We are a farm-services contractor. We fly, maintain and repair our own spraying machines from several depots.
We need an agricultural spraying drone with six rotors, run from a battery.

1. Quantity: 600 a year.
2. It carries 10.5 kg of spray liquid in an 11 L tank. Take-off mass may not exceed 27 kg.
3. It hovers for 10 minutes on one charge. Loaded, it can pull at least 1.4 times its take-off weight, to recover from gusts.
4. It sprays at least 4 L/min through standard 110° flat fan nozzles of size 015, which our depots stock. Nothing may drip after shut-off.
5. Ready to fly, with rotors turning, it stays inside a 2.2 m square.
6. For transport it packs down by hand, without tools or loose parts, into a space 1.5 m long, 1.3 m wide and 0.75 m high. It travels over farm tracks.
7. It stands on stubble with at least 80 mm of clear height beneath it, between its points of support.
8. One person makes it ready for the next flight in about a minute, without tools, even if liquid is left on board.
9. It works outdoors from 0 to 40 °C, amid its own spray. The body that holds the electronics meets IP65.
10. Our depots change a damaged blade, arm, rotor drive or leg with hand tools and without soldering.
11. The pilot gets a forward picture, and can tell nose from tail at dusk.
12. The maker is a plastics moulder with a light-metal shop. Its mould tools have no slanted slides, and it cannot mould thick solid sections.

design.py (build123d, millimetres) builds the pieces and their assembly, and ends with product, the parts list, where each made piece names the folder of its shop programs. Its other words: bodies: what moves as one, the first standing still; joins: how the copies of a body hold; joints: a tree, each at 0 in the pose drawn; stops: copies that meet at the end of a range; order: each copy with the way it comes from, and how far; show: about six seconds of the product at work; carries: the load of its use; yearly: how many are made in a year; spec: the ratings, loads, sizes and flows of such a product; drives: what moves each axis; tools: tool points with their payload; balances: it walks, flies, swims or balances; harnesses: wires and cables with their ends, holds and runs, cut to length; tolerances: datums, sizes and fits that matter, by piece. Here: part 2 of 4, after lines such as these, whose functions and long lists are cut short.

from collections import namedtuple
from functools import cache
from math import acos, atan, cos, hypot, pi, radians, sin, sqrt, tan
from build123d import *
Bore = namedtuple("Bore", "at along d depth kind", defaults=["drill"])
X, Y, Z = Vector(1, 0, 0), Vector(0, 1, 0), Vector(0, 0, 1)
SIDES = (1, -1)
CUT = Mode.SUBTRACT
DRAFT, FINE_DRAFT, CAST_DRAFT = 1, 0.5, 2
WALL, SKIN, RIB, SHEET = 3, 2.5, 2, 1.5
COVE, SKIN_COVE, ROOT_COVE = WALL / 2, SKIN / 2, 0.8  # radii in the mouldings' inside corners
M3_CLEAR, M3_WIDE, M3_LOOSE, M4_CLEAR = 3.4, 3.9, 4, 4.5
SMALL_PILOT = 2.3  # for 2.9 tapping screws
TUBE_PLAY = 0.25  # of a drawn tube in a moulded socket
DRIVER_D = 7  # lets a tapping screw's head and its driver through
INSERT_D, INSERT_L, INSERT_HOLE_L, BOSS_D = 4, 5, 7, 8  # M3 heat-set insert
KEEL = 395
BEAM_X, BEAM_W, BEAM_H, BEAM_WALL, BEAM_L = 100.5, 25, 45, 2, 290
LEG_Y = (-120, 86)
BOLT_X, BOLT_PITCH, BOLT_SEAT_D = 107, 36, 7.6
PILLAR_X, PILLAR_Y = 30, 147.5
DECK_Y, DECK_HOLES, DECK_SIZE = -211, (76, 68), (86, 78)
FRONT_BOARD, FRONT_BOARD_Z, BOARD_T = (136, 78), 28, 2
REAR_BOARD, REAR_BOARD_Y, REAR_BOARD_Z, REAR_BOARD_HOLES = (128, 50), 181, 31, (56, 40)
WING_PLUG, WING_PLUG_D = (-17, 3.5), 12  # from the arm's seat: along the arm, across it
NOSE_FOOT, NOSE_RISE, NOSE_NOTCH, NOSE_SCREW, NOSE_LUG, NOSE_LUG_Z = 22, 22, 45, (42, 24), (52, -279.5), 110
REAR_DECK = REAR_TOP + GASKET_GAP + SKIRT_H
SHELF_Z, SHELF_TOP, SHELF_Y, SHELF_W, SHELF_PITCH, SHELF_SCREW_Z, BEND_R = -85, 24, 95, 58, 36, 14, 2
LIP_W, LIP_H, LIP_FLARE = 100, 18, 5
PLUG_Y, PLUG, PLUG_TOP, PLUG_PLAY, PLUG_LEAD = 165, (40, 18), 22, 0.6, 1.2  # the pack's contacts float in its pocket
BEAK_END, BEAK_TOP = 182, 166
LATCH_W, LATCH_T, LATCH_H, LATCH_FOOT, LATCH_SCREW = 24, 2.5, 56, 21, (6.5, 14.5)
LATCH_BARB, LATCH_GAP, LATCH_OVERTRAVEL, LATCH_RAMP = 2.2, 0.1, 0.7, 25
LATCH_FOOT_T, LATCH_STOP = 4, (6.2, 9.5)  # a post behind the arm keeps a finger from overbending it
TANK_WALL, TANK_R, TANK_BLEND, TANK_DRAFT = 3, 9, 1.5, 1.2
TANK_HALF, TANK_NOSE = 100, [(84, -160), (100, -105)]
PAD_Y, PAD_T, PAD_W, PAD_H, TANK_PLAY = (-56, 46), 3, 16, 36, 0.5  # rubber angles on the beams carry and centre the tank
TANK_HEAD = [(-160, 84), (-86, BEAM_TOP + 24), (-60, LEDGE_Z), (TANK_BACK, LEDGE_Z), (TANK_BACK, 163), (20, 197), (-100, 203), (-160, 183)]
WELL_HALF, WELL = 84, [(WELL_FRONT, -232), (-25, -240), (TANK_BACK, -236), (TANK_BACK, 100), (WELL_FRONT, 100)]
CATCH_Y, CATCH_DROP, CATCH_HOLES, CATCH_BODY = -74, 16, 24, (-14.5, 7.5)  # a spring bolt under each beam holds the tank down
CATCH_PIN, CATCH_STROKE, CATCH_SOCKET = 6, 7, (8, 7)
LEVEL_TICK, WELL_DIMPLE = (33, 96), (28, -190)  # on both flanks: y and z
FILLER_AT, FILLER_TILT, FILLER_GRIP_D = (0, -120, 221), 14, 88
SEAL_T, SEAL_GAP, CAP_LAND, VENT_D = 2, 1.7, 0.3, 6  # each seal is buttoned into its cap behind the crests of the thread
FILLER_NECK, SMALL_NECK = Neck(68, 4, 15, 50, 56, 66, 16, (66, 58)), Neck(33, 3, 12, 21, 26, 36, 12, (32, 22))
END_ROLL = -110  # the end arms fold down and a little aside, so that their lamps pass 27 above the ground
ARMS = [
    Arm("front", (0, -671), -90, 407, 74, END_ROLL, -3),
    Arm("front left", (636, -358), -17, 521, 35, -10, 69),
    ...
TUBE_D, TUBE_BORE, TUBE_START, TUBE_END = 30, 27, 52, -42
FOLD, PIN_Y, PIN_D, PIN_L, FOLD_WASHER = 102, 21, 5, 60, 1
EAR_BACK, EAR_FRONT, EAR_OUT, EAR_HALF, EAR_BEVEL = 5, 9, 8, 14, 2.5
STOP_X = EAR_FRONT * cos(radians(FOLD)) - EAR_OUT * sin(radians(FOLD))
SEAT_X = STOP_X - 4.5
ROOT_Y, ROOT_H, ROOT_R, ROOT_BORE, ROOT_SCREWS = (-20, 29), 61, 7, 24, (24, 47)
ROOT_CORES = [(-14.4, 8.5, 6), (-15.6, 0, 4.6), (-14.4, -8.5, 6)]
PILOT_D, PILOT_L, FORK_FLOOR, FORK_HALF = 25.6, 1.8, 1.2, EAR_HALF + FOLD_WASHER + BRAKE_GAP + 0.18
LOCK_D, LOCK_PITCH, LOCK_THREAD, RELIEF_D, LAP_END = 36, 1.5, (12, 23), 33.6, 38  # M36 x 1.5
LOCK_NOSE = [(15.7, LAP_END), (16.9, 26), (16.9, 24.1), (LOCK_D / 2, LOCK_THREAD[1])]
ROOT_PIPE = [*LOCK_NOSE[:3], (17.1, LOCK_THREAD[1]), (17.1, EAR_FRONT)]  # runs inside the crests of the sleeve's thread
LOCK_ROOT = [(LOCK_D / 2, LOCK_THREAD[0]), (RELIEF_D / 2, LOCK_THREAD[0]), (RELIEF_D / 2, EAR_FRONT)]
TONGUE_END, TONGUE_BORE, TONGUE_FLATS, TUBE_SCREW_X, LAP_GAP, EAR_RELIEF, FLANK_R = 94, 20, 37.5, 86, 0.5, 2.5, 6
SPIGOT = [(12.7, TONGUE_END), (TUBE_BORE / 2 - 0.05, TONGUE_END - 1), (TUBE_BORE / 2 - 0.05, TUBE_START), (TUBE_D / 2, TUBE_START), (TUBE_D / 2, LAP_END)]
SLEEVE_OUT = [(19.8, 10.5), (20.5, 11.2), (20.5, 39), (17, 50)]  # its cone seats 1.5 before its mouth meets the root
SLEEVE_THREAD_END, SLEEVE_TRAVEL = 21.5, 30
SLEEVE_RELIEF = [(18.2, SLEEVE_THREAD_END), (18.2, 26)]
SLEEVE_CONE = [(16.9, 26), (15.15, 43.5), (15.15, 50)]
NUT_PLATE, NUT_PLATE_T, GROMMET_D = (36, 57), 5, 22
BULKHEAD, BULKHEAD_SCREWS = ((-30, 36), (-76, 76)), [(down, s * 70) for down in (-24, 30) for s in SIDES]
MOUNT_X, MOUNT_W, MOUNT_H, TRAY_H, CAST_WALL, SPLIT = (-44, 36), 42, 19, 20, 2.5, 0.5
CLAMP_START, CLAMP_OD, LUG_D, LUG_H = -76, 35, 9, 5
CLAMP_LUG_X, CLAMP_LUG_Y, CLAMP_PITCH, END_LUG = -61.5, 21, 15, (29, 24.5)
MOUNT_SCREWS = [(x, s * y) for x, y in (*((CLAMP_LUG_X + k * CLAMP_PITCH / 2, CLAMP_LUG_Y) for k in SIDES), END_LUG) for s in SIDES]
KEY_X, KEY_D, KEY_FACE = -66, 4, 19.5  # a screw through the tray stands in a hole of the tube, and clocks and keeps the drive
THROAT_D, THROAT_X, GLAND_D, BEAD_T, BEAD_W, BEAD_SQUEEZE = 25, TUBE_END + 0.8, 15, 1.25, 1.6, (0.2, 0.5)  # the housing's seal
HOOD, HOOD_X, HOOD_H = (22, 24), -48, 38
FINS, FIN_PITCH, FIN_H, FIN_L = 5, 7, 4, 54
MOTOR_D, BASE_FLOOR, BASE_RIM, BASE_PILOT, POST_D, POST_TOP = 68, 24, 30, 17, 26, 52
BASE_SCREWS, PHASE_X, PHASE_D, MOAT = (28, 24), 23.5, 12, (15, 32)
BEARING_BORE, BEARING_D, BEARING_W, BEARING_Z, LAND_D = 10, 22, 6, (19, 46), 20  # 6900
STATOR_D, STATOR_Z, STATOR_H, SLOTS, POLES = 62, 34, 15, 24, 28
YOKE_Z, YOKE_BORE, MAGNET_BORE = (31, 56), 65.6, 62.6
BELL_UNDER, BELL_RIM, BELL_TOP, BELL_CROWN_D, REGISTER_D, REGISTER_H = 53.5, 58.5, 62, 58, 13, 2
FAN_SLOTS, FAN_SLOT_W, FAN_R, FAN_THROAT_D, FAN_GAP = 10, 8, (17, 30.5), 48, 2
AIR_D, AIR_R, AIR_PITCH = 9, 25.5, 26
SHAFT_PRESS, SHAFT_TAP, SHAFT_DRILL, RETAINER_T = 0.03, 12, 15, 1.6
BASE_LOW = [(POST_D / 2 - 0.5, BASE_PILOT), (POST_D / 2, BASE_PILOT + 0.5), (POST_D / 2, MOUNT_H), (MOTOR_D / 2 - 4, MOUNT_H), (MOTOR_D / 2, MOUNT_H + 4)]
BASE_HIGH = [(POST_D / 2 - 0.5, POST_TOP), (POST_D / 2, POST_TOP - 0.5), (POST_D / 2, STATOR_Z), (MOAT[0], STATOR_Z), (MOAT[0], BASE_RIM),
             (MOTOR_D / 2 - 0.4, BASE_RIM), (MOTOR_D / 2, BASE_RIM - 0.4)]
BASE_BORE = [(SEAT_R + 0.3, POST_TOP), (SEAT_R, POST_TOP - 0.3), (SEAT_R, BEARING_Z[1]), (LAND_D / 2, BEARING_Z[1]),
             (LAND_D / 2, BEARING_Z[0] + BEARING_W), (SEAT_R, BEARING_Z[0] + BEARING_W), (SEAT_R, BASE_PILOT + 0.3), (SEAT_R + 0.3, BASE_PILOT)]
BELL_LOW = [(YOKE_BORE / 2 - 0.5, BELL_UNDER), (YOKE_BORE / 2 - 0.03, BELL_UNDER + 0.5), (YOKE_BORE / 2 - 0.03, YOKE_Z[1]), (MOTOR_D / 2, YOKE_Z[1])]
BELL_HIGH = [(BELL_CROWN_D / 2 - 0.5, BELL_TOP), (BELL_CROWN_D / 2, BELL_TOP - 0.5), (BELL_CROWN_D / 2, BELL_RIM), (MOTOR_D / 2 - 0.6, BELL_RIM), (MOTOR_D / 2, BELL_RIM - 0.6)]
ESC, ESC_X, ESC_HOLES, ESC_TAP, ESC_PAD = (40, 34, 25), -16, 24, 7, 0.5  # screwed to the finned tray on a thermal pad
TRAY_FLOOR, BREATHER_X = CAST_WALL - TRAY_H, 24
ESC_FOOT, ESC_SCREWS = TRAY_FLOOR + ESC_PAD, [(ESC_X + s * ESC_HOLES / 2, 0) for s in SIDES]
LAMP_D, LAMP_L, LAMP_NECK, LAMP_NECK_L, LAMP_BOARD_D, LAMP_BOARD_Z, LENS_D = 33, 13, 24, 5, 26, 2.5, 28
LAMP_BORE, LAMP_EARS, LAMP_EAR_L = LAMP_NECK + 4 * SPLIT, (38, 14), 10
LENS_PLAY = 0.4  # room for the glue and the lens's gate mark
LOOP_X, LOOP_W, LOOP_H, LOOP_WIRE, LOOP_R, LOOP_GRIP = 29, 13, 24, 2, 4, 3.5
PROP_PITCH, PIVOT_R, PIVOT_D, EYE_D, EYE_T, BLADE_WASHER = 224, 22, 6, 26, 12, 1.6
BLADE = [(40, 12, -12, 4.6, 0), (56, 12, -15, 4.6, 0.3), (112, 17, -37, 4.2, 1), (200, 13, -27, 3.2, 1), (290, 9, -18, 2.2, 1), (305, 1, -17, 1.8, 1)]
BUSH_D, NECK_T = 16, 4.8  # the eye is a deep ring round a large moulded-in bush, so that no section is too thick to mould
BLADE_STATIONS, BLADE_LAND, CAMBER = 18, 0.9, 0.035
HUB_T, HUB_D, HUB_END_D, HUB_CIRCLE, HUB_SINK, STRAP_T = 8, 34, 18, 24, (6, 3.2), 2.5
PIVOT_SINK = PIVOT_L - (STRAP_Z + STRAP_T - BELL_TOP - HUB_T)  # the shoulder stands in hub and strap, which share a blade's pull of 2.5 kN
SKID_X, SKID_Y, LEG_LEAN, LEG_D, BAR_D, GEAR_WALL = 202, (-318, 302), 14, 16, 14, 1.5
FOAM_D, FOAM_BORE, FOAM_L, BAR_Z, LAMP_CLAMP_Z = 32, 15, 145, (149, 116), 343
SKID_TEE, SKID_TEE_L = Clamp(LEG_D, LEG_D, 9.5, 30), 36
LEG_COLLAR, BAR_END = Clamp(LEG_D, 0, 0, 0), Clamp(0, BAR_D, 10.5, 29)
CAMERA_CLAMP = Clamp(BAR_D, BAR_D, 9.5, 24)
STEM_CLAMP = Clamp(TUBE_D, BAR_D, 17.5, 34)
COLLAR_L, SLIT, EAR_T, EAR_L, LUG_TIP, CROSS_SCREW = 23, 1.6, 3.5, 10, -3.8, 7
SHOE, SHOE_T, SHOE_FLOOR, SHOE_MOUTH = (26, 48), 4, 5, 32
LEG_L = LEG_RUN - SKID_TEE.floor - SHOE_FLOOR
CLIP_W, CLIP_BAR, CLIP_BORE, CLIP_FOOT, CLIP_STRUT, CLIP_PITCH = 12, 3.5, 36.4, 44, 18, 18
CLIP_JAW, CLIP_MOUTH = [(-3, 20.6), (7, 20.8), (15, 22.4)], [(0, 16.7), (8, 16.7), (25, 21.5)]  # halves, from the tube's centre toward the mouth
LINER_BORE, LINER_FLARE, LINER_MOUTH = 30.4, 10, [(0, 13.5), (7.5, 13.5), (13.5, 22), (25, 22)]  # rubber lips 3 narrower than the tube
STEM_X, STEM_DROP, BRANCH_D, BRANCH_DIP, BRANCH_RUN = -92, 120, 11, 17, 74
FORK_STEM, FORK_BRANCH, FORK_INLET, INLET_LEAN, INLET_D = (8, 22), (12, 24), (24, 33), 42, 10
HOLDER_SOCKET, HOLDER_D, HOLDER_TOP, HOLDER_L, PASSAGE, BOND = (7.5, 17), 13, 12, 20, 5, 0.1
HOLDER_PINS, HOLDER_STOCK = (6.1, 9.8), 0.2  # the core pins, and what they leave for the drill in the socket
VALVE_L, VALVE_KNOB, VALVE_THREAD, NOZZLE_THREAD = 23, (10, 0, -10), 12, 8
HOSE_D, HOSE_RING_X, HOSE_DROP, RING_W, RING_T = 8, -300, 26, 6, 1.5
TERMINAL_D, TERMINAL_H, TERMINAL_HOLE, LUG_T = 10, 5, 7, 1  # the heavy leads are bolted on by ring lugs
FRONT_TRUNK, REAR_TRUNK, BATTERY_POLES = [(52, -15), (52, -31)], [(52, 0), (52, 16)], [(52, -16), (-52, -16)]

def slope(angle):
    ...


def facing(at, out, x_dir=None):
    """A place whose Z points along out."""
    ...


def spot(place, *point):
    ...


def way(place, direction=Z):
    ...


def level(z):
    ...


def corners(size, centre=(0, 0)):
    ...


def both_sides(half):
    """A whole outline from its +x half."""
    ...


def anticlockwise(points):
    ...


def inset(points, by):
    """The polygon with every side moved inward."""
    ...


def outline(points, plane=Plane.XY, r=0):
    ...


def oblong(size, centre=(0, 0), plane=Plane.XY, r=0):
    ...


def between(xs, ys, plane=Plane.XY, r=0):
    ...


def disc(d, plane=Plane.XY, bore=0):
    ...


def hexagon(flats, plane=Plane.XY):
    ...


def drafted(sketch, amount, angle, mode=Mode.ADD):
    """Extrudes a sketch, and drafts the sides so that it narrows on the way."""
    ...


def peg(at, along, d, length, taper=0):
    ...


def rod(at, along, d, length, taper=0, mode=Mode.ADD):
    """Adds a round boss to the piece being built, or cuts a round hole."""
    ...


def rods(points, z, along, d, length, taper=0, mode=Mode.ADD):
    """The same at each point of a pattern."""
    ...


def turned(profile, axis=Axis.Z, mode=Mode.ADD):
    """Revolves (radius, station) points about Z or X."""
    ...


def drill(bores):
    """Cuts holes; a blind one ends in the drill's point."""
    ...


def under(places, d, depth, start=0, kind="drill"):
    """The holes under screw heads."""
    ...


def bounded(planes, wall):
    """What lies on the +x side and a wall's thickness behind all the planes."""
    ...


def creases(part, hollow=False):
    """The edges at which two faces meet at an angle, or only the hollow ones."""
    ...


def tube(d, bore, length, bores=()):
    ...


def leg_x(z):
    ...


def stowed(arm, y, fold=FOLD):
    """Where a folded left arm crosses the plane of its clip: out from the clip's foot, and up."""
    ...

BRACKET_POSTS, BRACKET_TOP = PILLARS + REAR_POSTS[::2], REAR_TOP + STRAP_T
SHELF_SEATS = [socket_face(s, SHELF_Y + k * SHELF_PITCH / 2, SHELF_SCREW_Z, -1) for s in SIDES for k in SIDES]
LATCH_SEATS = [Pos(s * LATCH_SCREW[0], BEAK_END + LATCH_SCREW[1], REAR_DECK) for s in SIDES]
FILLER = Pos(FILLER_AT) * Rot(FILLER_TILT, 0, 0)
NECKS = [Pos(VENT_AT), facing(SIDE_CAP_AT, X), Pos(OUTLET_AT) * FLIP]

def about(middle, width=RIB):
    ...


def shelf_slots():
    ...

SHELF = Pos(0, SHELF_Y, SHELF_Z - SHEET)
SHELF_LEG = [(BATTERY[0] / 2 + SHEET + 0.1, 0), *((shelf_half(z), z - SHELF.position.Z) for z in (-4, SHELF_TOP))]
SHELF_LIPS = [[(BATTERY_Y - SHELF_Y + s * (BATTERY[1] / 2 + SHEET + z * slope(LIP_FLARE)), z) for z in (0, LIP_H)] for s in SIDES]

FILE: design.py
def trough(right, left, plane, width):
    """A strip bent to a U, from the outside lines of its two sides."""
    ends = [Vector(b) + (Vector(b) - Vector(a)).normalized() * 20 for *_, a, b in (right, left)]
    section = [*right, *((p.X, p.Y) for p in ends), *left[::-1]]
    with BuildPart() as part:
        extrude(outline(section, plane, BEND_R + SHEET), width / 2, both=True)
        extrude(outline(inset(section, SHEET), plane, BEND_R), width / 2, both=True, mode=CUT)
        split(bisect_by=level(right[-1][1]), keep=Keep.BOTTOM)
    return part.part


@cache
def make_battery_shelf():
    with BuildPart() as part:
        add(trough(SHELF_LEG, [(-x, z) for x, z in SHELF_LEG], Plane.XZ, SHELF_W))
        add(trough(*SHELF_LIPS, Plane.YZ, LIP_W))
        extrude(shelf_slots(), SHEET, mode=CUT)
        drill(under([SHELF.inverse() * p for p in SHELF_SEATS], M4_CLEAR, 4, -3))
    return part.part


@cache
def make_mounting_plate():
    with BuildPart() as part:
        with BuildSketch():
            RectangleRounded(*DECK_SIZE, 5)
            with Locations(*corners(DECK_HOLES)):
                Circle(M3_CLEAR / 2, mode=CUT)
        extrude(amount=SHEET)
    return part.part


PLUG_SCREW_X = PLUG[0] / 2 + 6
BRACKET_BORES = [Bore((p.position.X, p.position.Y - PLUG_Y, STRAP_T), -Z, 3, STRAP_T, "tap") for p in LATCH_SEATS]


@cache
def make_socket_bracket(drilled=True):
    """It stands on four posts, and carries the battery's socket and its latch."""
    posts = [(x, y - PLUG_Y) for x, y in BRACKET_POSTS]
    with BuildPart() as part:
        with BuildSketch():
            add(between(about(0, 2 * PILLAR_X + 12), (posts[0][1] - 5.5, posts[-1][1] + 5.5), r=5))
            RectangleRounded(PLUG[0] - 3, PLUG[1] - 3, 4, mode=CUT)
            with Locations(*posts, *both_sides([(PLUG_SCREW_X, 0)])):
                Circle(M3_CLEAR / 2, mode=CUT)
        extrude(amount=STRAP_T)
        drill(BRACKET_BORES if drilled else [])
    return part.part


LATCH_BORES = [Bore((s * LATCH_SCREW[0], LATCH_SCREW[1], 0), Z, M3_CLEAR, LATCH_FOOT_T + 2) for s in SIDES]


@cache
def make_battery_latch(drilled=True):
    catch, back = BEAK_TOP - REAR_DECK + LATCH_OVERTRAVEL, LATCH_GAP + LATCH_T
    tip = (LATCH_H - catch - 1) * slope(LATCH_RAMP) - LATCH_BARB
    side = [(LATCH_GAP, 0), (LATCH_FOOT, 0), (LATCH_FOOT, LATCH_FOOT_T), (LATCH_STOP[1], LATCH_FOOT_T), (LATCH_STOP[1] - 1, catch + 1), (LATCH_STOP[0], catch + 1),
            (LATCH_STOP[0], WALL), (back + 1, WALL), (back, WALL + 1), (back, catch + 6),
            (tip + LATCH_T, LATCH_H), (tip, LATCH_H), (-LATCH_BARB, catch + 1), (-LATCH_BARB, catch), (LATCH_GAP, catch)]
    with BuildPart() as part:
        drafted(outline(side, Plane.YZ), LATCH_W / 2, FINE_DRAFT)
        mirror(about=Plane.YZ)
        drill(LATCH_BORES if drilled else [])
    return part.part


def jaw_plane(arm, station):
    """At the centre of a stowed tube, with X toward the side that the arm comes from."""
    centre = Vector(stowed(arm, station))
    return Plane(centre, x_dir=Vector(stowed(arm, station, FOLD - 1)) - centre, z_dir=Z)


def jaw_outline(half, plane=Plane.XY):
    return outline([(a, k * b) for k in SIDES for a, b in half[::k]], plane)


JAWS = [jaw_plane(arm, station) for arm, station in zip((ARMS[2], ARMS[1]), LEG_Y)]
CLIP_BORES = [Bore((0, k * CLIP_PITCH / 2, 0), X, M3_WIDE, CLIP_BAR + 2) for k in SIDES]


def clip_cores():
    """The pins that form the driver's way to each screw."""
    return [peg((CLIP_BAR, k * CLIP_PITCH / 2, 0), X, DRIVER_D, 160) for k in SIDES]


def stowage_clip(jaw, drilled):
    """A foot, a strut from each of its ends, and a jaw for the rubber liner."""
    x, y, _ = jaw.origin
    half = CLIP_FOOT / 2
    strut = [(0, -half), (CLIP_BAR, -half), (x, y - CLIP_STRUT / 2), (x, y + CLIP_STRUT / 2), (CLIP_BAR, half), (0, half)]
    window = [(a, b + k * 1.2 * CLIP_BAR) for (a, b), k in zip(strut[1:5], (1, 1, -1, -1))]
    with BuildPart() as part:
        with BuildSketch() as frame:
            add(outline(strut))
            add(outline(window), mode=CUT)
            add(disc(CLIP_BORE + 2 * CLIP_BAR, jaw))
            add(jaw_outline(CLIP_JAW, jaw))
            add(disc(CLIP_BORE, jaw), mode=CUT)
            add(jaw_outline(CLIP_MOUTH, jaw), mode=CUT)
        drafted(frame.sketch, CLIP_W / 2, FINE_DRAFT)
        mirror(about=Plane.XY)
        add(clip_cores(), mode=CUT)
        drill(CLIP_BORES if drilled else [])
    return part.part


@cache
def make_high_stowage_clip(drilled=True):
    return stowage_clip(JAWS[0], drilled)


@cache
def make_low_stowage_clip(drilled=True):
    return stowage_clip(JAWS[1], drilled)


@cache
def make_clip_liner():
    with BuildPart() as part:
        extrude(disc(CLIP_BORE - 0.04), CLIP_W / 2)
        rod((0, 0, 0), Z, LINER_BORE, CLIP_W / 2, -LINER_FLARE, CUT)
        extrude(jaw_outline(LINER_MOUTH), CLIP_W / 2, mode=CUT)
        mirror(about=Plane.XY)
    return part.part


# Tank
def tank_planes(side_view, at_x=0):
    """Planes through a side view's edges, drafted away from the mould's parting."""
    ring = [Vector(at_x, y, z) for y, z in anticlockwise(side_view)]
    return [Plane(origin=a, z_dir=(b - a).cross(X).normalized() + X * slope(TANK_DRAFT)) for a, b in zip(ring, ring[1:] + ring[:1])]


def dent(at, d, depth, wall):
    """A round socket in the tank's left flank, or the bump that it makes behind a wall."""
    with BuildPart() as part:
        rod(at, -X, d + 2 * wall, depth + wall, 3)
        fillet(part.edges().sort_by(Axis.X)[0], 0.8 + wall)
    return part.part


@cache
def tank_body(wall):
    """The tank's outside, or the room inside a wall of that thickness."""
    a, b = (Vector(p) for p in TANK_NOSE)
    flanks = [Plane.YZ.offset(TANK_HALF), Plane(origin=a, z_dir=(b - a).cross(Z))]
    chin, throat, ledge, back, *roof = tank_planes(TANK_HEAD, BEAM_X - BEAM_W / 2)
    *sump, _, lid, front = tank_planes(WELL)
    with BuildPart() as body:
        add(bounded([ledge, back, *roof, *flanks], wall))
        add(bounded([chin.reverse(), throat.reverse()], -wall), mode=CUT)  # clears the front pod's beam sockets
        add(bounded([*sump, back, lid, front, Plane.YZ.offset(WELL_HALF)], wall))
        fillet(creases(body.part, hollow=True), TANK_BLEND + wall)
        fillet([e for e in creases(body.part) if e.center().X > 0.01], TANK_R - wall)
        for place, neck in TANK_NECKS:
            if way(place) != X:
                add(peg(spot(place, 0, 0, -neck.length - wall), -way(place), neck.stub - 2 * wall, 30).split(Plane.YZ))
        fillet(creases(body.part, hollow=True), TANK_BLEND + wall)
        add(dent((WELL_HALF, CATCH_Y, WALL - CATCH_DROP), *CATCH_SOCKET, wall), mode=CUT)
        if not wall:
            rod((WELL_HALF, *WELL_DIMPLE), -X, 6, 0.6, 30, CUT)
            drafted(oblong((22, 2.4), LEVEL_TICK, Plane.YZ.offset(TANK_HALF)), -0.6, 30, mode=CUT)
        mirror(about=Plane.YZ)
    return body.part


TANK_NECKS = [(FILLER, FILLER_NECK), *((place, SMALL_NECK) for place in NECKS)]
TANK_BORES = [bore for place, neck in TANK_NECKS for bore in under([place], neck.spigot, 2 * TANK_WALL, neck.length)]


@cache
def make_tank():
    with BuildPart() as part:
        add(tank_body(0))
        add(tank_body(TANK_WALL), mode=CUT)
        drill(TANK_BORES)
    return part.part


# From the beam's inner top edge: across the body, and up
PAD_FACE = WELL_HALF + TANK_PLAY - BEAM_X + BEAM_W / 2
PAD_SECTION = [(0, 0), (PAD_FACE + PAD_W, 0), (PAD_FACE + PAD_W, PAD_T), (PAD_FACE + 1, PAD_T), (PAD_FACE, 0), (PAD_FACE, PAD_T - PAD_H), (0, PAD_T - PAD_H)]


@cache
def make_tank_pad():
    with BuildPart() as part:
        extrude(outline(PAD_SECTION), PAD_Y[1] - PAD_Y[0])
    return part.part


def neck_profile(neck):
    r, spigot = neck.d / 2, (neck.spigot - BOND) / 2
    return [(r - neck.pitch / 2, 0), (r, -neck.pitch / 2), (r, -neck.length), (spigot, -neck.length), (spigot, -neck.length - TANK_WALL)]


def threaded_neck(neck):
    with BuildPart() as part:
        turned([(neck.bore / 2, 0), *neck_profile(neck), (neck.bore / 2, -neck.length - TANK_WALL)])
    return part.part


@cache
def make_filler_neck():
    return threaded_neck(FILLER_NECK)


@cache
def make_small_neck():
    return threaded_neck(SMALL_NECK)


def cap_relief(neck):
    return -CAP_LAND, -CAP_LAND - neck.pitch


def cap_bore(neck, threaded):
    """From the middle of a cap's floor to its mouth, as turned or as moulded."""
    r, minor = neck.d / 2, neck.d / 2 - 0.541 * neck.pitch
    floor, (top, low) = minor - neck.skirt * slope(DRAFT), cap_relief(neck)
    wall = [(floor, top), (r + 0.1, top), (r + 0.1, low), (r, low), (r, -neck.skirt)] if threaded else [(minor, -neck.skirt)]
    return [(0, 0), (floor, 0), *wall]


@cache
def make_filler_cap(threaded=True):
    skirt, grip = FILLER_NECK.d / 2 + WALL, FILLER_GRIP_D / 2
    with BuildPart() as part:
        turned([*cap_bore(FILLER_NECK, threaded), (skirt, -FILLER_NECK.skirt), (skirt + 0.3, 0), (grip - 1, 0), (grip, 1),
                (grip - 0.4, 9), (grip - 1.2, 10), (grip - 3, 10), (grip - 3.6, WALL), (0, WALL)])
    return part.part


@cache
def make_small_cap(threaded=True):
    skirt, mouth = SMALL_NECK.d / 2 + WALL, -SMALL_NECK.skirt
    with BuildPart() as part:
        turned([*cap_bore(SMALL_NECK, threaded), (skirt + 2.3, mouth), (skirt + 2.2, mouth + 2), (skirt + 0.3, mouth + 2), (skirt, 2), (skirt - 1, WALL), (0, WALL)])
        for place in PolarLocations(skirt, 12).local_locations:
            rod(spot(place, 0, 0, mouth), Z, 3, 1 - mouth, DRAFT)
    return part.part


VENT_BORES = [Bore((0, 0, WALL), -Z, VENT_D, WALL + 2)]


@cache
def make_vent_cap():
    with BuildPart() as part:
        add(make_small_cap())
        drill(VENT_BORES)
    return part.part


@cache
def make_filler_seal():
    return tube(*FILLER_NECK.seal, SEAL_T)


@cache
def make_neck_seal():
    return tube(*SMALL_NECK.seal, SEAL_T)


# Folds
ROOT_PIN = [Bore((0, PIN_Y, ROOT_H / 2), -Z, PIN_D, ROOT_H + 2, "ream")]


@cache
def make_arm_root(machined=True):
    front, depth = Plane.YZ.offset(EAR_FRONT), EAR_FRONT - STOP_X
    pipe = ROOT_PIPE if machined else [(16.3, LAP_END), (17.5, 26), (18, EAR_FRONT)]
    with BuildSketch(front) as wells:
        add(between((ROOT_Y[0] + 2.8, ROOT_Y[1] - 2.8), about(0, ROOT_H - 5), r=ROOT_R - 3))
        Circle(19, mode=CUT)
        add(between((0, 40), about(0, 38.8)), mode=CUT)
        Rectangle(80, 28, mode=CUT)
    with BuildPart() as half_pipe:
        turned([(0, LAP_END), *pipe, (0, EAR_FRONT)], Axis.X)
        lap = Plane(origin=(0, 0, 0), z_dir=Y) if machined else Plane(origin=(EAR_FRONT, FORK_FLOOR - 0.1, 0), z_dir=(slope(1.2), 1, 0))
        split(bisect_by=lap, keep=Keep.BOTTOM)
    with BuildPart() as part:
        drafted(between(ROOT_Y, about(0, ROOT_H), Plane.YZ.offset(SEAT_X), ROOT_R), EAR_FRONT - SEAT_X, DRAFT)
        drafted(wells.sketch, -depth, 1.5, mode=CUT)
        drafted(between((FORK_FLOOR, 40), about(0, 2 * FORK_HALF), front), -depth, 0.8, mode=CUT)
        add(half_pipe.part)
        rod((SEAT_X, 0, 0), -X, PILOT_D, PILOT_L, 3)
        rod((LAP_END, 0, 0), -X, ROOT_BORE, LAP_END - SEAT_X + PILOT_L, 1.3, CUT)
        for y, z in corners(ROOT_SCREWS):
            rod((SEAT_X, y, z), X, M4_CLEAR, STOP_X - SEAT_X, -CAST_DRAFT, CUT)
        for y, z, d in ROOT_CORES:
            rod((SEAT_X, y, z), X, d, 3.5 * d, CAST_DRAFT, CUT)
        drill(ROOT_PIN if machined else [])
    return part.part


TONGUE_HALF = [(-TONGUE_FLATS / 2, 8), (-8, TONGUE_FLATS / 2), (8, TONGUE_FLATS / 2), (8 + TONGUE_FLATS / 2 - EAR_HALF, EAR_HALF),
               (PIN_Y + EAR_OUT - EAR_BEVEL, EAR_HALF), (PIN_Y + EAR_OUT, EAR_HALF - EAR_BEVEL)]
TONGUE_SECTION = [*TONGUE_HALF, *((y, -z) for y, z in reversed(TONGUE_HALF))]
TONGUE_BORES = [Bore((0, PIN_Y, EAR_HALF), -Z, PIN_D, 2 * EAR_HALF + 2, "ream"),
                *(Bore((TUBE_SCREW_X, 0, s * TUBE_BORE / 2), Z * -s, 3, 6, "tap") for s in SIDES)]
FLANK_END = LOCK_THREAD[0]


@cache
def make_arm_tongue():
    lap = [(-10, EAR_RELIEF), (EAR_FRONT + LAP_GAP, EAR_RELIEF), (EAR_FRONT + LAP_GAP, 0), (LAP_END + LAP_GAP, 0), (LAP_END + LAP_GAP, -30), (-10, -30)]
    with BuildPart() as part:
        extrude(outline(TONGUE_SECTION, Plane.YZ.offset(-EAR_BACK)), EAR_BACK + EAR_FRONT)
        turned([(0, TONGUE_END), *SPIGOT, *LOCK_NOSE, *LOCK_ROOT, (0, EAR_FRONT)], Axis.X)
        rod((TONGUE_END, 0, 0), -X, TONGUE_BORE, TONGUE_END + EAR_BACK, mode=CUT)
        extrude(outline(lap), 30, both=True, mode=CUT)
        for s in SIDES:
            extrude(between((-30, FLANK_END), (s * EAR_HALF, s * 40), Plane.XZ, FLANK_R), 20, both=True, mode=CUT)
        drill(TONGUE_BORES)
    return part.part


@cache
def make_lock_sleeve():
    with BuildPart() as part:
        turned([*SLEEVE_OUT, *SLEEVE_CONE[::-1], *SLEEVE_RELIEF[::-1], (LOCK_D / 2, SLEEVE_THREAD_END), (LOCK_D / 2, SLEEVE_OUT[0][1])], Axis.X)
    return part.part


NUT_PLATE_BORES = [Bore((x, y, NUT_PLATE_T), -Z, 4, NUT_PLATE_T, "tap") for x, y in corners(ROOT_SCREWS)]


@cache
def make_nut_plate(drilled=True):
    with BuildPart() as part:
        with BuildSketch():
            RectangleRounded(*NUT_PLATE, 5)
            Circle(GROMMET_D / 2, mode=CUT)
        extrude(amount=NUT_PLATE_T)
        drill(NUT_PLATE_BORES if drilled else [])
    return part.part


ROOT_TURN = Rot(0, 0, -90 - END_ROLL)
BULKHEAD_BORES = [*(b._replace(at=spot(ROOT_TURN, b.at)) for b in NUT_PLATE_BORES), *(Bore((x, y, NUT_PLATE_T), -Z, 4, NUT_PLATE_T, "tap") for x, y in BULKHEAD_SCREWS)]


@cache
def make_nose_bulkhead(drilled=True):
    with BuildPart() as part:
        with BuildSketch():
            add(between(*BULKHEAD, r=5))
            Circle(GROMMET_D / 2, mode=CUT)
            with Locations(*((-NOSE_SCREW[1], s * NOSE_SCREW[0]) for s in SIDES)):
                Circle(DRIVER_D / 2, mode=CUT)
        extrude(amount=NUT_PLATE_T)
        drill(BULKHEAD_BORES if drilled else [])
    return part.part


def tube_length(arm):
    return round(arm.length + SEAT_X - TUBE_START + TUBE_END)


TUBE_PAIRS = {"End arm": (0, 3), "Front arm": (1, 5), "Rear arm": (2, 4)}


@cache
def make_arm_tube(name):
    """One tube serves a pair of arms: it has a hole for the drive's key screw at the roll of each."""
    arms = [ARMS[k] for k in TUBE_PAIRS[name]]
    length = tube_length(arms[0])
    keys = [Rot(0, 0, -roll) * facing((-TUBE_D / 2, 0, arms[0].length + SEAT_X - TUBE_START + KEY_X), -X) for roll in sorted({a.roll for a in arms})]
    return tube(TUBE_D, TUBE_BORE, length, [Bore((TUBE_D / 2, 0, TUBE_SCREW_X - TUBE_START), -X, M3_CLEAR, TUBE_D), *under(keys, KEY_D + 0.2, WALL)])


# Drives
def mount_shell(height, hood):
    """Half of the split housing that clamps the arm tube and the lamp, open toward -Z."""
    foot = level(SPLIT)
    with BuildPart() as part:
        drafted(between(MOUNT_X, about(0, MOUNT_W), foot, 6), height - SPLIT, CAST_DRAFT)
        fillet(part.edges().group_by(Axis.Z)[-1], 2.5)
        rod((CLAMP_START, 0, 0), X, CLAMP_OD, MOUNT_X[0] + 4 - CLAMP_START)
        split(bisect_by=foot, keep=Keep.TOP)
        split(bisect_by=Plane(origin=(CLAMP_START, 0, 0), z_dir=(1, 0, -slope(CAST_DRAFT))), keep=Keep.TOP)
        drafted(oblong((CLAMP_PITCH + LUG_D, 2 * END_LUG[1] + LUG_D - 1), (CLAMP_LUG_X, 0), foot, 3), LUG_H, CAST_DRAFT)
        drafted(oblong((LUG_D, 2 * END_LUG[1] + LUG_D - 1), (END_LUG[0], 0), foot, 4), LUG_H, CAST_DRAFT)
        if hood:
            drafted(oblong(HOOD, (HOOD_X, 0), level(8), 4), HOOD_H - 8, CAST_DRAFT)
            fillet(part.edges().group_by(Axis.Z)[-1], 2)
            hollow = between((HOOD_X - HOOD[0] / 2 + CAST_WALL, TUBE_END), about(0, HOOD[1] - 2 * CAST_WALL), level(8), 2)
            drafted(hollow, HOOD_H - 8 - CAST_WALL, CAST_DRAFT, mode=CUT)
        room = between((TUBE_END + CAST_WALL, MOUNT_X[1] - CAST_WALL), about(0, MOUNT_W - 2 * CAST_WALL), foot, 3.5)
        drafted(room, height - SPLIT - CAST_WALL, CAST_DRAFT, mode=CUT)
        turned([(0, CLAMP_START), (TUBE_D / 2, CLAMP_START), (TUBE_D / 2, TUBE_END + 0.5), (THROAT_D / 2, THROAT_X), (THROAT_D / 2, TUBE_END + 5), (0, TUBE_END + 5)], Axis.X, CUT)
        rod((MOUNT_X[1], 0, 0), -X, LAMP_BORE, LAMP_NECK_L, mode=CUT)
        rods(MOUNT_SCREWS[4:], SPLIT, -Z, 6.6, SPLIT, 20)  # stops that set the seal's squeeze
    return part.part


@cache
def make_motor_mount():
    ceiling = MOUNT_H - CAST_WALL
    with BuildPart() as part:
        add(mount_shell(MOUNT_H, True))
        for centre in corners((ESC_HOLES, ESC[1]), (ESC_X, 0)):  # ledges that the controller lies on until the tray is fitted
            drafted(oblong((4, 7), centre, level(ceiling)), ESC_FOOT + ESC[2] + 0.6 - ceiling, CAST_DRAFT)
        for x, y, d in [(0, 0, POST_D + 0.2), (PHASE_X, 0, PHASE_D), *((x, y, M3_CLEAR) for x, y in corners(BASE_SCREWS))]:
            rod((x, y, MOUNT_H), -Z, d + 0.2, CAST_WALL, CAST_DRAFT, CUT)
        rods(MOUNT_SCREWS, 0, Z, M3_CLEAR, SPLIT + LUG_H, -CAST_DRAFT, CUT)
    return part.part

LOOP_FEET = [(LOOP_X, s * LOOP_W / 2) for s in SIDES]
TRAY_BORES = [*(Bore((x, y, 0), Z, 3, SPLIT + LUG_H, "tap") for x, y in MOUNT_SCREWS), Bore((KEY_X, 0, KEY_FACE), -Z, KEY_D, KEY_FACE - TUBE_BORE / 2, "tap"),
              *(Bore((x, y, TRAY_H), -Z, LOOP_WIRE + BOND, LOOP_GRIP, "blind") for x, y in LOOP_FEET),
              *(Bore((x, y, -TRAY_FLOOR), Z, M3_CLEAR, CAST_WALL + 1.5) for x, y in (*ESC_SCREWS, (BREATHER_X, 0)))]


@cache
def make_controller_tray(drilled=True):
    with BuildSketch(level(TRAY_H)) as fins:
        with Locations((-6, 0)), GridLocations(0, FIN_PITCH, 1, FINS):
            Rectangle(FIN_L, 2.4)
        with Locations(*ESC_SCREWS):
            Rectangle(10, FIN_PITCH, mode=CUT)
        fillet(fins.vertices(), 1)
    with BuildPart() as part:
        add(mount_shell(TRAY_H, False))
        drafted(fins.sketch, FIN_H, 4)
        rod((KEY_X, 0, KEY_FACE), -Z, 2 * KEY_D + 0.5, KEY_FACE - TUBE_D / 2 - 0.5, -5)
        rods(LOOP_FEET, -TRAY_FLOOR, -Z, 5.4, WALL, 4)
        drill(TRAY_BORES if drilled else [])
    return part.part


SEAL_RINGS = [(THROAT_X, THROAT_D, GLAND_D), (MOUNT_X[1] - WALL, LAMP_BORE, LAMP_NECK)]


@cache
def make_housing_seal():
    """A bead along the split, with one ring round the controller's gland and one round the lamp's neck"""
    xs, width = (THROAT_X, MOUNT_X[1] - 0.5), MOUNT_W - 1
    with BuildPart() as part:
        extrude(between(xs, about(0, width), r=5.5), BEAD_T / 2, both=True)
        extrude(between((xs[0] + BEAD_W, xs[1] - BEAD_W), about(0, width - 2 * BEAD_W), r=5.5 - BEAD_W), BEAD_T / 2, both=True, mode=CUT)
        for x, bore, neck in SEAL_RINGS:
            rod(X * x, X, bore + BEAD_SQUEEZE[0], WALL)
            rod(X * x, X, neck - BEAD_SQUEEZE[1], WALL, mode=CUT)
    return part.part


AIR_INLETS = [(AIR_R * sin(radians(k * AIR_PITCH)), s * AIR_R * cos(radians(k * AIR_PITCH))) for s in SIDES for k in (-1, 0, 1)]


@cache
def make_motor_base():
    with BuildPart() as part:
        turned([*BASE_LOW, *BASE_HIGH[::-1], *BASE_BORE])
        extrude(disc(2 * MOAT[1], level(BASE_FLOOR), 2 * MOAT[0]), BASE_RIM - BASE_FLOOR, mode=CUT)
        for x, y, d in [(PHASE_X, 0, PHASE_D), *((x, y, AIR_D) for x, y in AIR_INLETS), *((x, y, 3) for x, y in corners(BASE_SCREWS))]:
            rod((x, y, BASE_FLOOR), -Z, d, BASE_FLOOR - MOUNT_H, mode=CUT)
    return part.part


HUB_SCREWS = corners((HUB_CIRCLE / sqrt(2),) * 2)
BELL_BORES = [Bore((x, y, BELL_TOP), -Z, 3, BELL_TOP - BELL_UNDER, "tap") for x, y in HUB_SCREWS]


@cache
def make_bell_cap():
    r = BEARING_BORE / 2
    with BuildPart() as part:
        turned([(r, BELL_UNDER), *BELL_LOW, *BELL_HIGH[::-1], (r, BELL_TOP)])
        extrude(disc(MOTOR_D, level(BELL_RIM), FAN_THROAT_D), FAN_GAP, mode=CUT)
        with BuildSketch(level(BELL_UNDER)), PolarLocations(sum(FAN_R) / 2, FAN_SLOTS):
            SlotOverall(FAN_R[1] - FAN_R[0], FAN_SLOT_W)
        extrude(amount=BELL_RIM + FAN_GAP - BELL_UNDER, mode=CUT)
        drill(BELL_BORES)
    return part.part


SHAFT = [(BEARING_BORE / 2 - 0.4, BEARING_Z[0]), (BEARING_BORE / 2, BEARING_Z[0] + 0.4), (BEARING_BORE / 2, BELL_UNDER),
         ((BEARING_BORE + SHAFT_PRESS) / 2, BELL_UNDER + 0.5), ((BEARING_BORE + SHAFT_PRESS) / 2, BELL_TOP),
         (REGISTER_D / 2 - 0.04, BELL_TOP), (REGISTER_D / 2 - 0.04, BELL_TOP + REGISTER_H)]


@cache
def make_motor_shaft():
    with BuildPart() as part:
        turned([(0, SHAFT[0][1]), *SHAFT, (0, SHAFT[-1][1])])
        rod((0, 0, BEARING_Z[0]), Z, 6, SHAFT_TAP, mode=CUT)
        rod((0, 0, BEARING_Z[0]), Z, 5, SHAFT_DRILL, mode=CUT)
    return part.part


@cache
def make_stator():
    with BuildPart() as part:
        with BuildSketch(level(STATOR_Z)):
            Circle(STATOR_D / 2)
            Circle(STATOR_D / 2 - 1.2, mode=CUT)
            with PolarLocations(STATOR_D / 2, SLOTS, 180 / SLOTS):
                Rectangle(4, 1.8, mode=CUT)
            with PolarLocations(25, SLOTS):
                Rectangle(10.6, 2.6)
            Circle(20.5)
            Circle((POST_D + 0.06) / 2, mode=CUT)
        extrude(amount=STATOR_H)
        with Locations((0, 0, STATOR_Z + STATOR_H / 2)), PolarLocations(25, SLOTS):
            Box(8, 5.2, STATOR_H + 5)
    return part.part


@cache
def make_magnet_ring():
    with BuildPart() as part:
        extrude(disc(MOTOR_D, level(YOKE_Z[0]), YOKE_BORE), YOKE_Z[1] - YOKE_Z[0])
        with Locations((0, 0, STATOR_Z + STATOR_H / 2)), PolarLocations(MAGNET_BORE / 2 + 1, POLES):
            Box(2, 5.6, STATOR_H + 1)
    return part.part


@cache
def make_lamp_cap():
    r, neck = LAMP_D / 2, LAMP_NECK / 2
    with BuildPart() as part:
        drafted(oblong(LAMP_EARS, r=4), LAMP_EAR_L, 3)
        rod((0, 0, 0), Z, LAMP_D - 2, LAMP_EAR_L, mode=CUT)
        turned([(neck - 2, -LAMP_NECK_L), (neck - 0.4, -LAMP_NECK_L), (neck, -3), (neck, 0), (r, 0), (r - 0.4, LAMP_L - 1), (r - 0.8, LAMP_L),
                (LENS_D / 2 + LENS_PLAY, LAMP_L), (LENS_D / 2 + LENS_PLAY, LAMP_L - 2), (LAMP_BOARD_D / 2 + 0.3, LAMP_L - 2), (LAMP_BOARD_D / 2 + 0.1, LAMP_BOARD_Z), (neck - 1.8, LAMP_BOARD_Z)])
    return part.part


@cache
def make_lamp_lens():
    r = LENS_D / 2
    with BuildPart() as part:
        turned([(0, 1.6), (5, 1.6), (7, 3), (9, 3), (r - 2.2, 0), (r, 0), (r, 2), (10, 5), (6.4, 5), (4.4, 3.6), (0, 3.6)])
    return part.part


@cache
def make_wire_loop():
    with BuildPart() as part:
        with BuildLine(Plane.YZ) as path:
            FilletPolyline((-LOOP_W / 2, 0), (-LOOP_W / 2, -LOOP_H), (LOOP_W / 2, -LOOP_H), (LOOP_W / 2, 0), radius=LOOP_R)
        sweep(disc(LOOP_WIRE, Plane((0, -LOOP_W / 2, 0))), path.line)
    return part.part


# Propellers
def hub_plan():
    lean = (HUB_D - HUB_END_D) / 2 / PIVOT_R
    quarter = [(x + r * lean, r * sqrt(1 - lean ** 2)) for x, r in ((0, HUB_D / 2), (PIVOT_R, HUB_END_D / 2))]
    with BuildSketch() as sketch:
        with BuildLine():
            (x0, y0), (x1, y1) = quarter
            for s in SIDES:
                ThreePointArc((-x0, s * y0), (0, s * HUB_D / 2), (x0, s * y0))
                ThreePointArc((s * x1, y1), (s * (PIVOT_R + HUB_END_D / 2), 0), (s * x1, -y1))
                for k in SIDES:
                    Line((s * x0, k * y0), (s * x1, k * y1))
        make_face()
    return sketch.sketch


@cache
def make_propeller_hub():
    with BuildPart() as part:
        extrude(hub_plan(), HUB_T, dir=Z)
        with Locations(level(HUB_T)):
            Hole(REGISTER_D / 2)
            with Locations(*HUB_SCREWS):
                CounterBoreHole(M3_CLEAR / 2, HUB_SINK[0] / 2, HUB_SINK[1])
            with PolarLocations(PIVOT_R, 2):
                CounterBoreHole(5 / 2, PIVOT_D / 2, PIVOT_SINK)
    return part.part


STRAP_BORES = [Bore((s * PIVOT_R, 0, STRAP_T), -Z, PIVOT_D, STRAP_T + 2, "ream") for s in SIDES]


@cache
def make_hub_strap(drilled=True):
    with BuildPart() as part:
        with BuildSketch():
            SlotCenterToCenter(2 * PIVOT_R, HUB_END_D)
            Circle(PIVOT_D / 2, mode=CUT)
        extrude(amount=STRAP_T)
        drill(STRAP_BORES if drilled else [])
    return part.part


def blade_stations(hand):
    """Evenly spaced sections: leading point, trailing point, thickness, and how far the root has become an aerofoil."""
    for k in range(BLADE_STATIONS):
        r = BLADE[0][0] + (BLADE[-1][0] - BLADE[0][0]) * k / (BLADE_STATIONS - 1)
        a, b = next((a, b) for a, b in zip(BLADE, BLADE[1:]) if r <= b[0])
        _, lead, trail, thick, share = (u + (v - u) * (r - a[0]) / (b[0] - a[0]) for u, v in zip(a, b))
        rise = tan(share * atan(PROP_PITCH / (2 * pi * r)))
        yield Vector(r - PIVOT_R, hand * lead, lead * rise), Vector(r - PIVOT_R, hand * trail, trail * rise), thick, share


def aerofoil(lead, trail, thick, share):
    land = BLADE_LAND + (thick - 0.2 - BLADE_LAND) * (1 - share) ** 2
    shape = [(0, 0), (0.08, 0.6), (0.3, 1), (0.55, 0.82), (0.8, 0.42), (1, 0)]
    with BuildLine() as section:
        skins = [[lead + (trail - lead) * u + Z * (4 * CAMBER * share * (trail - lead).length * u * (1 - u) + s * (land + (thick - land) * full) / 2)
                  for u, full in shape] for s in SIDES]
        for skin in skins:
            add(Edge.make_spline(skin, parameters=[u ** 0.8 for u, _ in shape]))
        for end in (0, -1):
            Line(skins[0][end], skins[1][end])
    return Face(section.wire())


def blade(hand):
    """Hand 1 turns anticlockwise, seen from above."""
    neck, half, r = BLADE[0][0] - PIVOT_R + 1, BLADE[0][1] + 0.3, EYE_D / 2 - 0.3
    tangent = atan(half / neck) + acos(r / hypot(neck, half))
    x, y = r * cos(tangent), r * sin(tangent)
    with BuildPart() as part:
        drafted(outline([(x, y), (x, -y), (neck, -half), (neck, half)]), NECK_T / 2, DRAFT)
        rod((0, 0, 0), Z, EYE_D, EYE_T / 2, DRAFT)
        mirror(about=Plane.XY)
        loft([aerofoil(*station) for station in blade_stations(hand)])
        Hole(BUSH_D / 2)
    return part.part


@cache
def make_cw_blade():
    return blade(-1)


@cache
def make_ccw_blade():
    return blade(1)


# Landing gear
SOCKET = Rot(0, 90, 0)
EAR_FACE = SLIT / 2 + EAR_T


def pinch_x(clamp):
    return -clamp.run / 2 - WALL - EAR_L / 2 + 0.5


def pinch_seat(clamp):
    return facing((pinch_x(clamp), EAR_FACE, 0), Y)


def cross_seat(clamp):
    return facing((clamp.mouth - CROSS_SCREW, clamp.branch / 2 + WALL, 0), Y)


def clamp_bores(clamp):
    return [Bore((0, 0, COLLAR_L / 2), -Z, clamp.run, COLLAR_L + 1), *under([pinch_seat(clamp)], M3_CLEAR, 2 * EAR_FACE + 2),
            *under([cross_seat(clamp)] if clamp.branch else [], M3_CLEAR, 5)]


def socket_boss(clamp):
    rod(X * 2, X, clamp.branch + 2 * WALL, clamp.mouth - 2)


def socket_bore(clamp):
    rod(X * clamp.floor, X, clamp.branch + TUBE_PLAY, clamp.mouth, mode=CUT)


def tee_clamp(clamp, drilled):
    """A slit collar along Z, cored small and drilled to size, with a socket toward +X."""
    half = COLLAR_L / 2
    with BuildPart() as part:
        rod((0, 0, 0), Z, clamp.run + 2 * WALL + 0.6, half, DRAFT)
        drafted(between((-clamp.run / 2 - WALL - EAR_L, 0), about(0, 2 * EAR_FACE)), EAR_L / 2, FINE_DRAFT)
        if clamp.branch:
            socket_boss(clamp)
            split(bisect_by=Plane.XY)
            fillet(creases(part.part, hollow=True), SKIN_COVE)
        mirror(about=Plane.XY)
        if clamp.branch:
            socket_bore(clamp)
        for s in SIDES:
            rod(Z * s * half, Z * -s, clamp.run - 0.3, half, DRAFT, CUT)
            drafted(between((-40, 0), about(0, SLIT + 2 * half * slope(FINE_DRAFT)), level(s * half)), -s * half, FINE_DRAFT, mode=CUT)
        drill(clamp_bores(clamp) if drilled else [])
    return part.part


SKID_BOLT = facing((0, LEG_D / 2 + WALL + 0.3, 0), Y)
SKID_TEE_BORES = [Bore((0, 0, SKID_TEE_L / 2), -Z, LEG_D + 2 * TUBE_PLAY, SKID_TEE_L + 1), *under([SKID_BOLT], M3_CLEAR, LEG_D + 2 * WALL + 3),
                  *under([cross_seat(SKID_TEE)], M3_CLEAR, 5)]


@cache
def make_skid_tee(drilled=True):
    with BuildPart() as part:
        rod((0, 0, 0), Z, 2 * SKID_BOLT.position.Y, SKID_TEE_L / 2, DRAFT)
        mirror(about=Plane.XY)
        socket_boss(SKID_TEE)
        socket_bore(SKID_TEE)
        for s in SIDES:
            rod(Z * s * SKID_TEE_L / 2, Z * -s, LEG_D - 0.3, SKID_TEE_L / 2, DRAFT, CUT)
        drill(SKID_TEE_BORES if drilled else [])
    return part.part


@cache
def make_leg_collar(drilled=True):
    return tee_clamp(LEG_COLLAR, drilled)


BAR_END_BORES = [Bore((0, EAR_FACE + EAR_T, 0), -Y, M3_CLEAR, EAR_T + 1), *under([cross_seat(BAR_END)], M3_CLEAR, 5)]
BAR_END_BACK = BAR_END.floor - WALL
BAR_END_D = BAR_D + 2 * WALL + 2 * (BAR_END.mouth - CROSS_SCREW - BAR_END_BACK) * slope(FINE_DRAFT)


@cache
def make_crossbar_end(drilled=True):
    """A cup with a lug that lies on a leg collar's ear."""
    with BuildPart() as part:
        rod(X * BAR_END_BACK, X, BAR_END_D, BAR_END.mouth - BAR_END_BACK, FINE_DRAFT)
        rod(X * BAR_END.floor, X, BAR_D + 0.05, BAR_END.mouth, -FINE_DRAFT, CUT)
        drafted(oblong((EAR_T + 0.1, EAR_L), (EAR_FACE + EAR_T / 2, 0), Plane.YZ.offset(BAR_END_BACK)), LUG_TIP - BAR_END_BACK, FINE_DRAFT)
        drill(BAR_END_BORES if drilled else [])
    return part.part


@cache
def make_camera_clamp(drilled=True):
    return tee_clamp(CAMERA_CLAMP, drilled)


@cache
def make_stem_clamp(drilled=True):
    return tee_clamp(STEM_CLAMP, drilled)


SHOE_FACE = Rot(0, LEG_LEAN, 0)
SHOE_BOLT = facing((LEG_D / 2 + WALL, 0, CROSS_SCREW - SHOE_MOUTH), X)
SHOE_BORES = [*under([SHOE_FACE * Pos(BOLT_X - leg_x(KEEL), k * BOLT_PITCH / 2, 0) for k in SIDES], M4_CLEAR, SHOE_T + 2),
              *under([SHOE_BOLT], M3_CLEAR, LEG_D + 2 * WALL + 2)]


@cache
def make_leg_socket(drilled=True):
    """Z runs up the leg; the flange lies under the pod."""
    low = Plane(Pos(0, 0, -SHOE_T / cos(radians(LEG_LEAN))) * SHOE_FACE)
    with BuildPart() as part:
        rod((0, 0, -SHOE_MOUTH), Z, LEG_D + 2 * WALL - 0.2, SHOE_MOUTH + 5, -FINE_DRAFT)
        split(bisect_by=low, keep=Keep.BOTTOM)
        loft([oblong(SHOE, plane=Plane(SHOE_FACE), r=5), oblong([v - 0.3 for v in SHOE], plane=low, r=5)], ruled=True)
        rod((0, 0, -SHOE_FLOOR), -Z, LEG_D + 0.05, SHOE_MOUTH, -FINE_DRAFT, CUT)
        rod((0, 0, -SHOE_FLOOR), Z, LEG_D - 2 * GEAR_WALL - 0.5, 2 * SHOE_FLOOR, -DRAFT, CUT)
        drill(SHOE_BORES if drilled else [])
    return part.part


def cross_hole(clamp, start=0, sense=1, side=1):
    """The pilot hole in a tube whose end, at start, stands in a clamp's socket."""
    return Bore((0, side * clamp.branch / 2, start + sense * (clamp.mouth - CROSS_SCREW - clamp.floor)), Y * -side, SMALL_PILOT, 4)


BAR_L = [2 * (leg_x(z) + pinch_x(LEG_COLLAR) * cos(radians(LEG_LEAN)) - BAR_END.floor) for z in BAR_Z]
STEM_L = STEM_DROP - STEM_CLAMP.floor - FORK_STEM[0]
BRANCH_L = BRANCH_RUN - FORK_BRANCH[0] - HOLDER_SOCKET[0]
LEG_BORES = [Bore((LEG_D / 2, 0, SKID_TEE.mouth - CROSS_SCREW - SKID_TEE.floor), -X, SMALL_PILOT, 4),
             Bore((LEG_D / 2, 0, LEG_L + SHOE_FLOOR + CROSS_SCREW - SHOE_MOUTH), -X, M3_CLEAR, LEG_D + 2)]
BAR_BORES = [[cross_hole(BAR_END), cross_hole(BAR_END, length, -1, -1)] for length in BAR_L]
SKID_BORES = [Bore((0, LEG_D / 2, y - SKID_Y[0]), -Y, M3_CLEAR, LEG_D + 2) for y in LEG_Y]
STEM_BORES = [cross_hole(STEM_CLAMP)]


@cache
def make_leg():
    return tube(LEG_D, LEG_D - 2 * GEAR_WALL, LEG_L, LEG_BORES)


@cache
def make_front_crossbar():
    return tube(BAR_D, BAR_D - 2 * GEAR_WALL, BAR_L[0], BAR_BORES[0])


@cache
def make_rear_crossbar():
    return tube(BAR_D, BAR_D - 2 * GEAR_WALL, BAR_L[1], BAR_BORES[1])


@cache
def make_skid():
    return tube(LEG_D, LEG_D - 2 * GEAR_WALL, SKID_Y[1] - SKID_Y[0], SKID_BORES)


@cache
def make_skid_sleeve():
    return tube(FOAM_D, FOAM_BORE, FOAM_L)


# Sprayers
BRANCHES = [Rot(0, 0, turn) * Rot(0, 90 + BRANCH_DIP, 0) for turn in (0, 180)]
INLET = Pos(way(BRANCHES[1]) * 4.5) * Rot(0, -INLET_LEAN, 0)
HOLDER_INLET = Rot(0, BRANCH_DIP - 90, 0)
Port = namedtuple("Port", "frame neck bore floor mouth passage tap", defaults=[0])
FORK_PORTS = [*(Port(b, 10.5, BRANCH_D + BOND, *FORK_BRANCH, PASSAGE) for b in BRANCHES), Port(INLET, 9, INLET_D, *FORK_INLET, PASSAGE - 1, 8),
              Port(Pos(), 10, BAR_D + BOND, *FORK_STEM, 0)]


def port_bores(port, short=0):
    """A socket, and the passage from its floor to the middle of the fitting, or short of it."""
    start = port.mouth + 1
    mouth = [port.frame * Pos(0, 0, start)]
    seat_bore = under(mouth, port.bore, port.tap or start - port.floor, kind="blind tap" if port.tap else "blind")
    return [*under(mouth if port.passage else [], port.passage, start - short, kind="blind"), *seat_bore]


FORK_BORES = [bore for port in FORK_PORTS for bore in port_bores(port)]
HOLDER_BORES = [Bore((0, 0, -HOLDER_L), Z, 8, VALVE_THREAD + 2, "blind tap"),
                *port_bores(Port(HOLDER_INLET, 0, BRANCH_D + BOND, *HOLDER_SOCKET, PASSAGE), 1)]


def holder_cores():
    """The core pins, each with its way out; the level one forms as much of the slanted socket as it can leave."""
    axis, (floor, mouth) = way(HOLDER_INLET), HOLDER_SOCKET
    with BuildPart() as pin:
        rod((-HOLDER_D / 4, 0, axis.Z * mouth), -X, HOLDER_PINS[1], 90, -FINE_DRAFT)
        extrude(disc(3 * BRANCH_D, Plane(HOLDER_INLET), BRANCH_D - 2 * HOLDER_STOCK), mouth, mode=CUT)
        split(bisect_by=Plane(HOLDER_INLET).offset(floor + HOLDER_STOCK))
    return [(peg((0, 0, HOLDER_TOP - WALL), -Z, HOLDER_PINS[0], 90, -FINE_DRAFT), -Z), (pin.part, -X)]


@cache
def make_sprayer_stem():
    return tube(BAR_D, BAR_D - 2 * GEAR_WALL, STEM_L, STEM_BORES)


@cache
def make_sprayer_branch():
    return tube(BRANCH_D, BRANCH_D - 2 * GEAR_WALL, BRANCH_L)


@cache
def make_sprayer_fork(drilled=True):
    """Forged and drilled, as the shop's moulds have no slanted slides"""
    with BuildPart() as part:
        Sphere(6.2, rotation=(90, 0, 0))
        for port in FORK_PORTS:
            r, crown = port.bore / 2, slope(4)
            with BuildPart(mode=Mode.PRIVATE) as boss:
                turned([(0, 0), (port.neck / 2, 0), (port.neck / 2, port.floor - SKIN - 1.5), (r + SKIN, port.floor - SKIN),
                        (r + SKIN, port.mouth - SKIN * crown), (0, port.mouth + r * crown)])
            add(port.frame * boss.part)
        drill(FORK_BORES if drilled else [])
    return part.part


@cache
def make_nozzle_holder(drilled=True):
    with BuildPart() as part:
        rod((0, 0, HOLDER_TOP), -Z, HOLDER_D, HOLDER_L + HOLDER_TOP)
        for start, d in ((2, BRANCH_D - 1), (HOLDER_SOCKET[0] - 2, BRANCH_D + 4)):
            rod(way(HOLDER_INLET) * start, way(HOLDER_INLET), d, HOLDER_SOCKET[1] - start)
        for pin, _ in holder_cores():
            add(pin, mode=CUT)
        drill(HOLDER_BORES if drilled else [])
    return part.part


@cache
def make_hose_hanger():
    with BuildPart() as part:
        with BuildSketch():
            Circle(TUBE_D / 2 + RING_T)
            add(between(about(0, 6), (-HOSE_DROP, 0)))
            with Locations((0, -HOSE_DROP)):
                Circle(HOSE_D / 2 + 2)
                Circle(HOSE_D / 2, mode=CUT)
            Circle(TUBE_D / 2 - 0.2, mode=CUT)
        extrude(amount=RING_W / 2, both=True)
    return part.part


# Boards
def bare_board(size, holes, poles):
    with BuildPart() as part:
        with BuildSketch():
            RectangleRounded(*size, 4)
            with Locations(*corners(holes)):
                Circle(3.2 / 2, mode=CUT)
            with Locations(*poles):
                Circle(TERMINAL_HOLE / 2, mode=CUT)
        extrude(amount=BOARD_T)
    return part.part


@cache
def make_front_power_board():
    return bare_board(FRONT_BOARD, DECK_HOLES, FRONT_TRUNK)


@cache
def make_rear_power_board():
    return bare_board(REAR_BOARD, REAR_BOARD_HOLES, BATTERY_POLES + REAR_TRUNK)


@cache
def make_lamp_board():
    with BuildPart() as part:
        extrude(disc(LAMP_BOARD_D), 1.6)
    return part.part


# Standard parts
@cache
def make_cap_screw(d, length):
    with BuildPart() as part:
        extrude(disc({3: 5.5, 4: 7}[d]), d)
        extrude(disc(d), -length)
        extrude(hexagon(d / 2 + 1, level(d)), -0.55 * d, mode=CUT)
    return part.part


@cache
def make_button_screw(d, length):
    r, h = {3: 5.7, 4: 7.6, 5: 9.5, 6: 10.5}[d] / 2, 0.55 * d
    with BuildPart() as part:
        turned([(0, -length), (d / 2, -length), (d / 2, 0), (r, 0), (r, 0.15 * h), (0.85 * r, 0.55 * h), (0.45 * r, h), (0, h)])
        extrude(hexagon(0.64 * d, level(h)), -0.6 * h, mode=CUT)
    return part.part


@cache
def make_tapping_screw(d, length):
    r, h = 0.945 * d, 0.83 * d
    with BuildPart() as part:
        turned([(0, -length), (0.1 * d, -length), (d / 2, 0.8 * d - length), (d / 2, 0), (r, 0), (r, 0.58 * h), (0.66 * r, h), (0, h)])
        for size in ((d, 0.7), (0.7, d)):
            extrude(oblong(size, plane=level(h)), -h / 2, mode=CUT)
    return part.part


@cache
def make_shoulder_screw(d, length, thread_length):
    with BuildPart() as part:
        extrude(disc(d + 4), 3.5)
        extrude(disc(d - 0.04), -length)
        extrude(disc(d - 1), -length - thread_length)
        extrude(hexagon(3, level(3.5)), -2.2, mode=CUT)
    return part.part


@cache
def make_lock_nut(d):
    flats, body, height = {3: (5.5, 2.4, 4), 4: (7, 3.2, 5)}[d]
    with BuildPart() as part:
        extrude(hexagon(flats), body)
        extrude(disc(flats - 0.6), height)
        Hole(d / 2)
    return part.part


@cache
def make_ring(d, bore, height):
    """A washer, bush or bung; a bearing's ring without its balls, a wave spring or pair of disc springs as fitted, or a strap wound up"""
    return tube(d, bore, height)


@cache
def make_insert():
    return tube(INSERT_D, 3, -INSERT_L)


@cache
def make_standoff(length):
    with BuildPart() as part:
        extrude(hexagon(5.5), length)
        extrude(disc(3), -6)
        rod((0, 0, length), -Z, 3, 8, mode=CUT)
    return part.part


@cache
def make_grommet(hole, panel, wall=2):
    r = (hole + BOND) / 2
    with BuildPart() as part:
        turned([(r - wall, -1.5), (r + 1, -1.5), (r + 1, 0), (r, 0), (r, panel), (r + 2, panel), (r + 2, panel + 1.5), (r - wall, panel + 1.5)])
    return part.part


@cache
def make_wing_plug():
    r = (WING_PLUG_D + BOND) / 2
    with BuildPart() as part:
        turned([(0, 1.5), (r + 1.5, 1.5), (r + 2.5, 0), (r, 0), (r, -SHEET), (r + 0.7, -SHEET), (r - 0.5, -SHEET - 1.5), (r - 2, -SHEET - 1.5), (r - 2, 0), (0, 0)])
    return part.part


@cache
def make_skid_plug():
    with BuildPart() as part:
        rod((0, 0, 0), Z, LEG_D, 3, 20)
        extrude(disc(LEG_D - 2 * GEAR_WALL + 0.5, bore=8), -10)
    return part.part
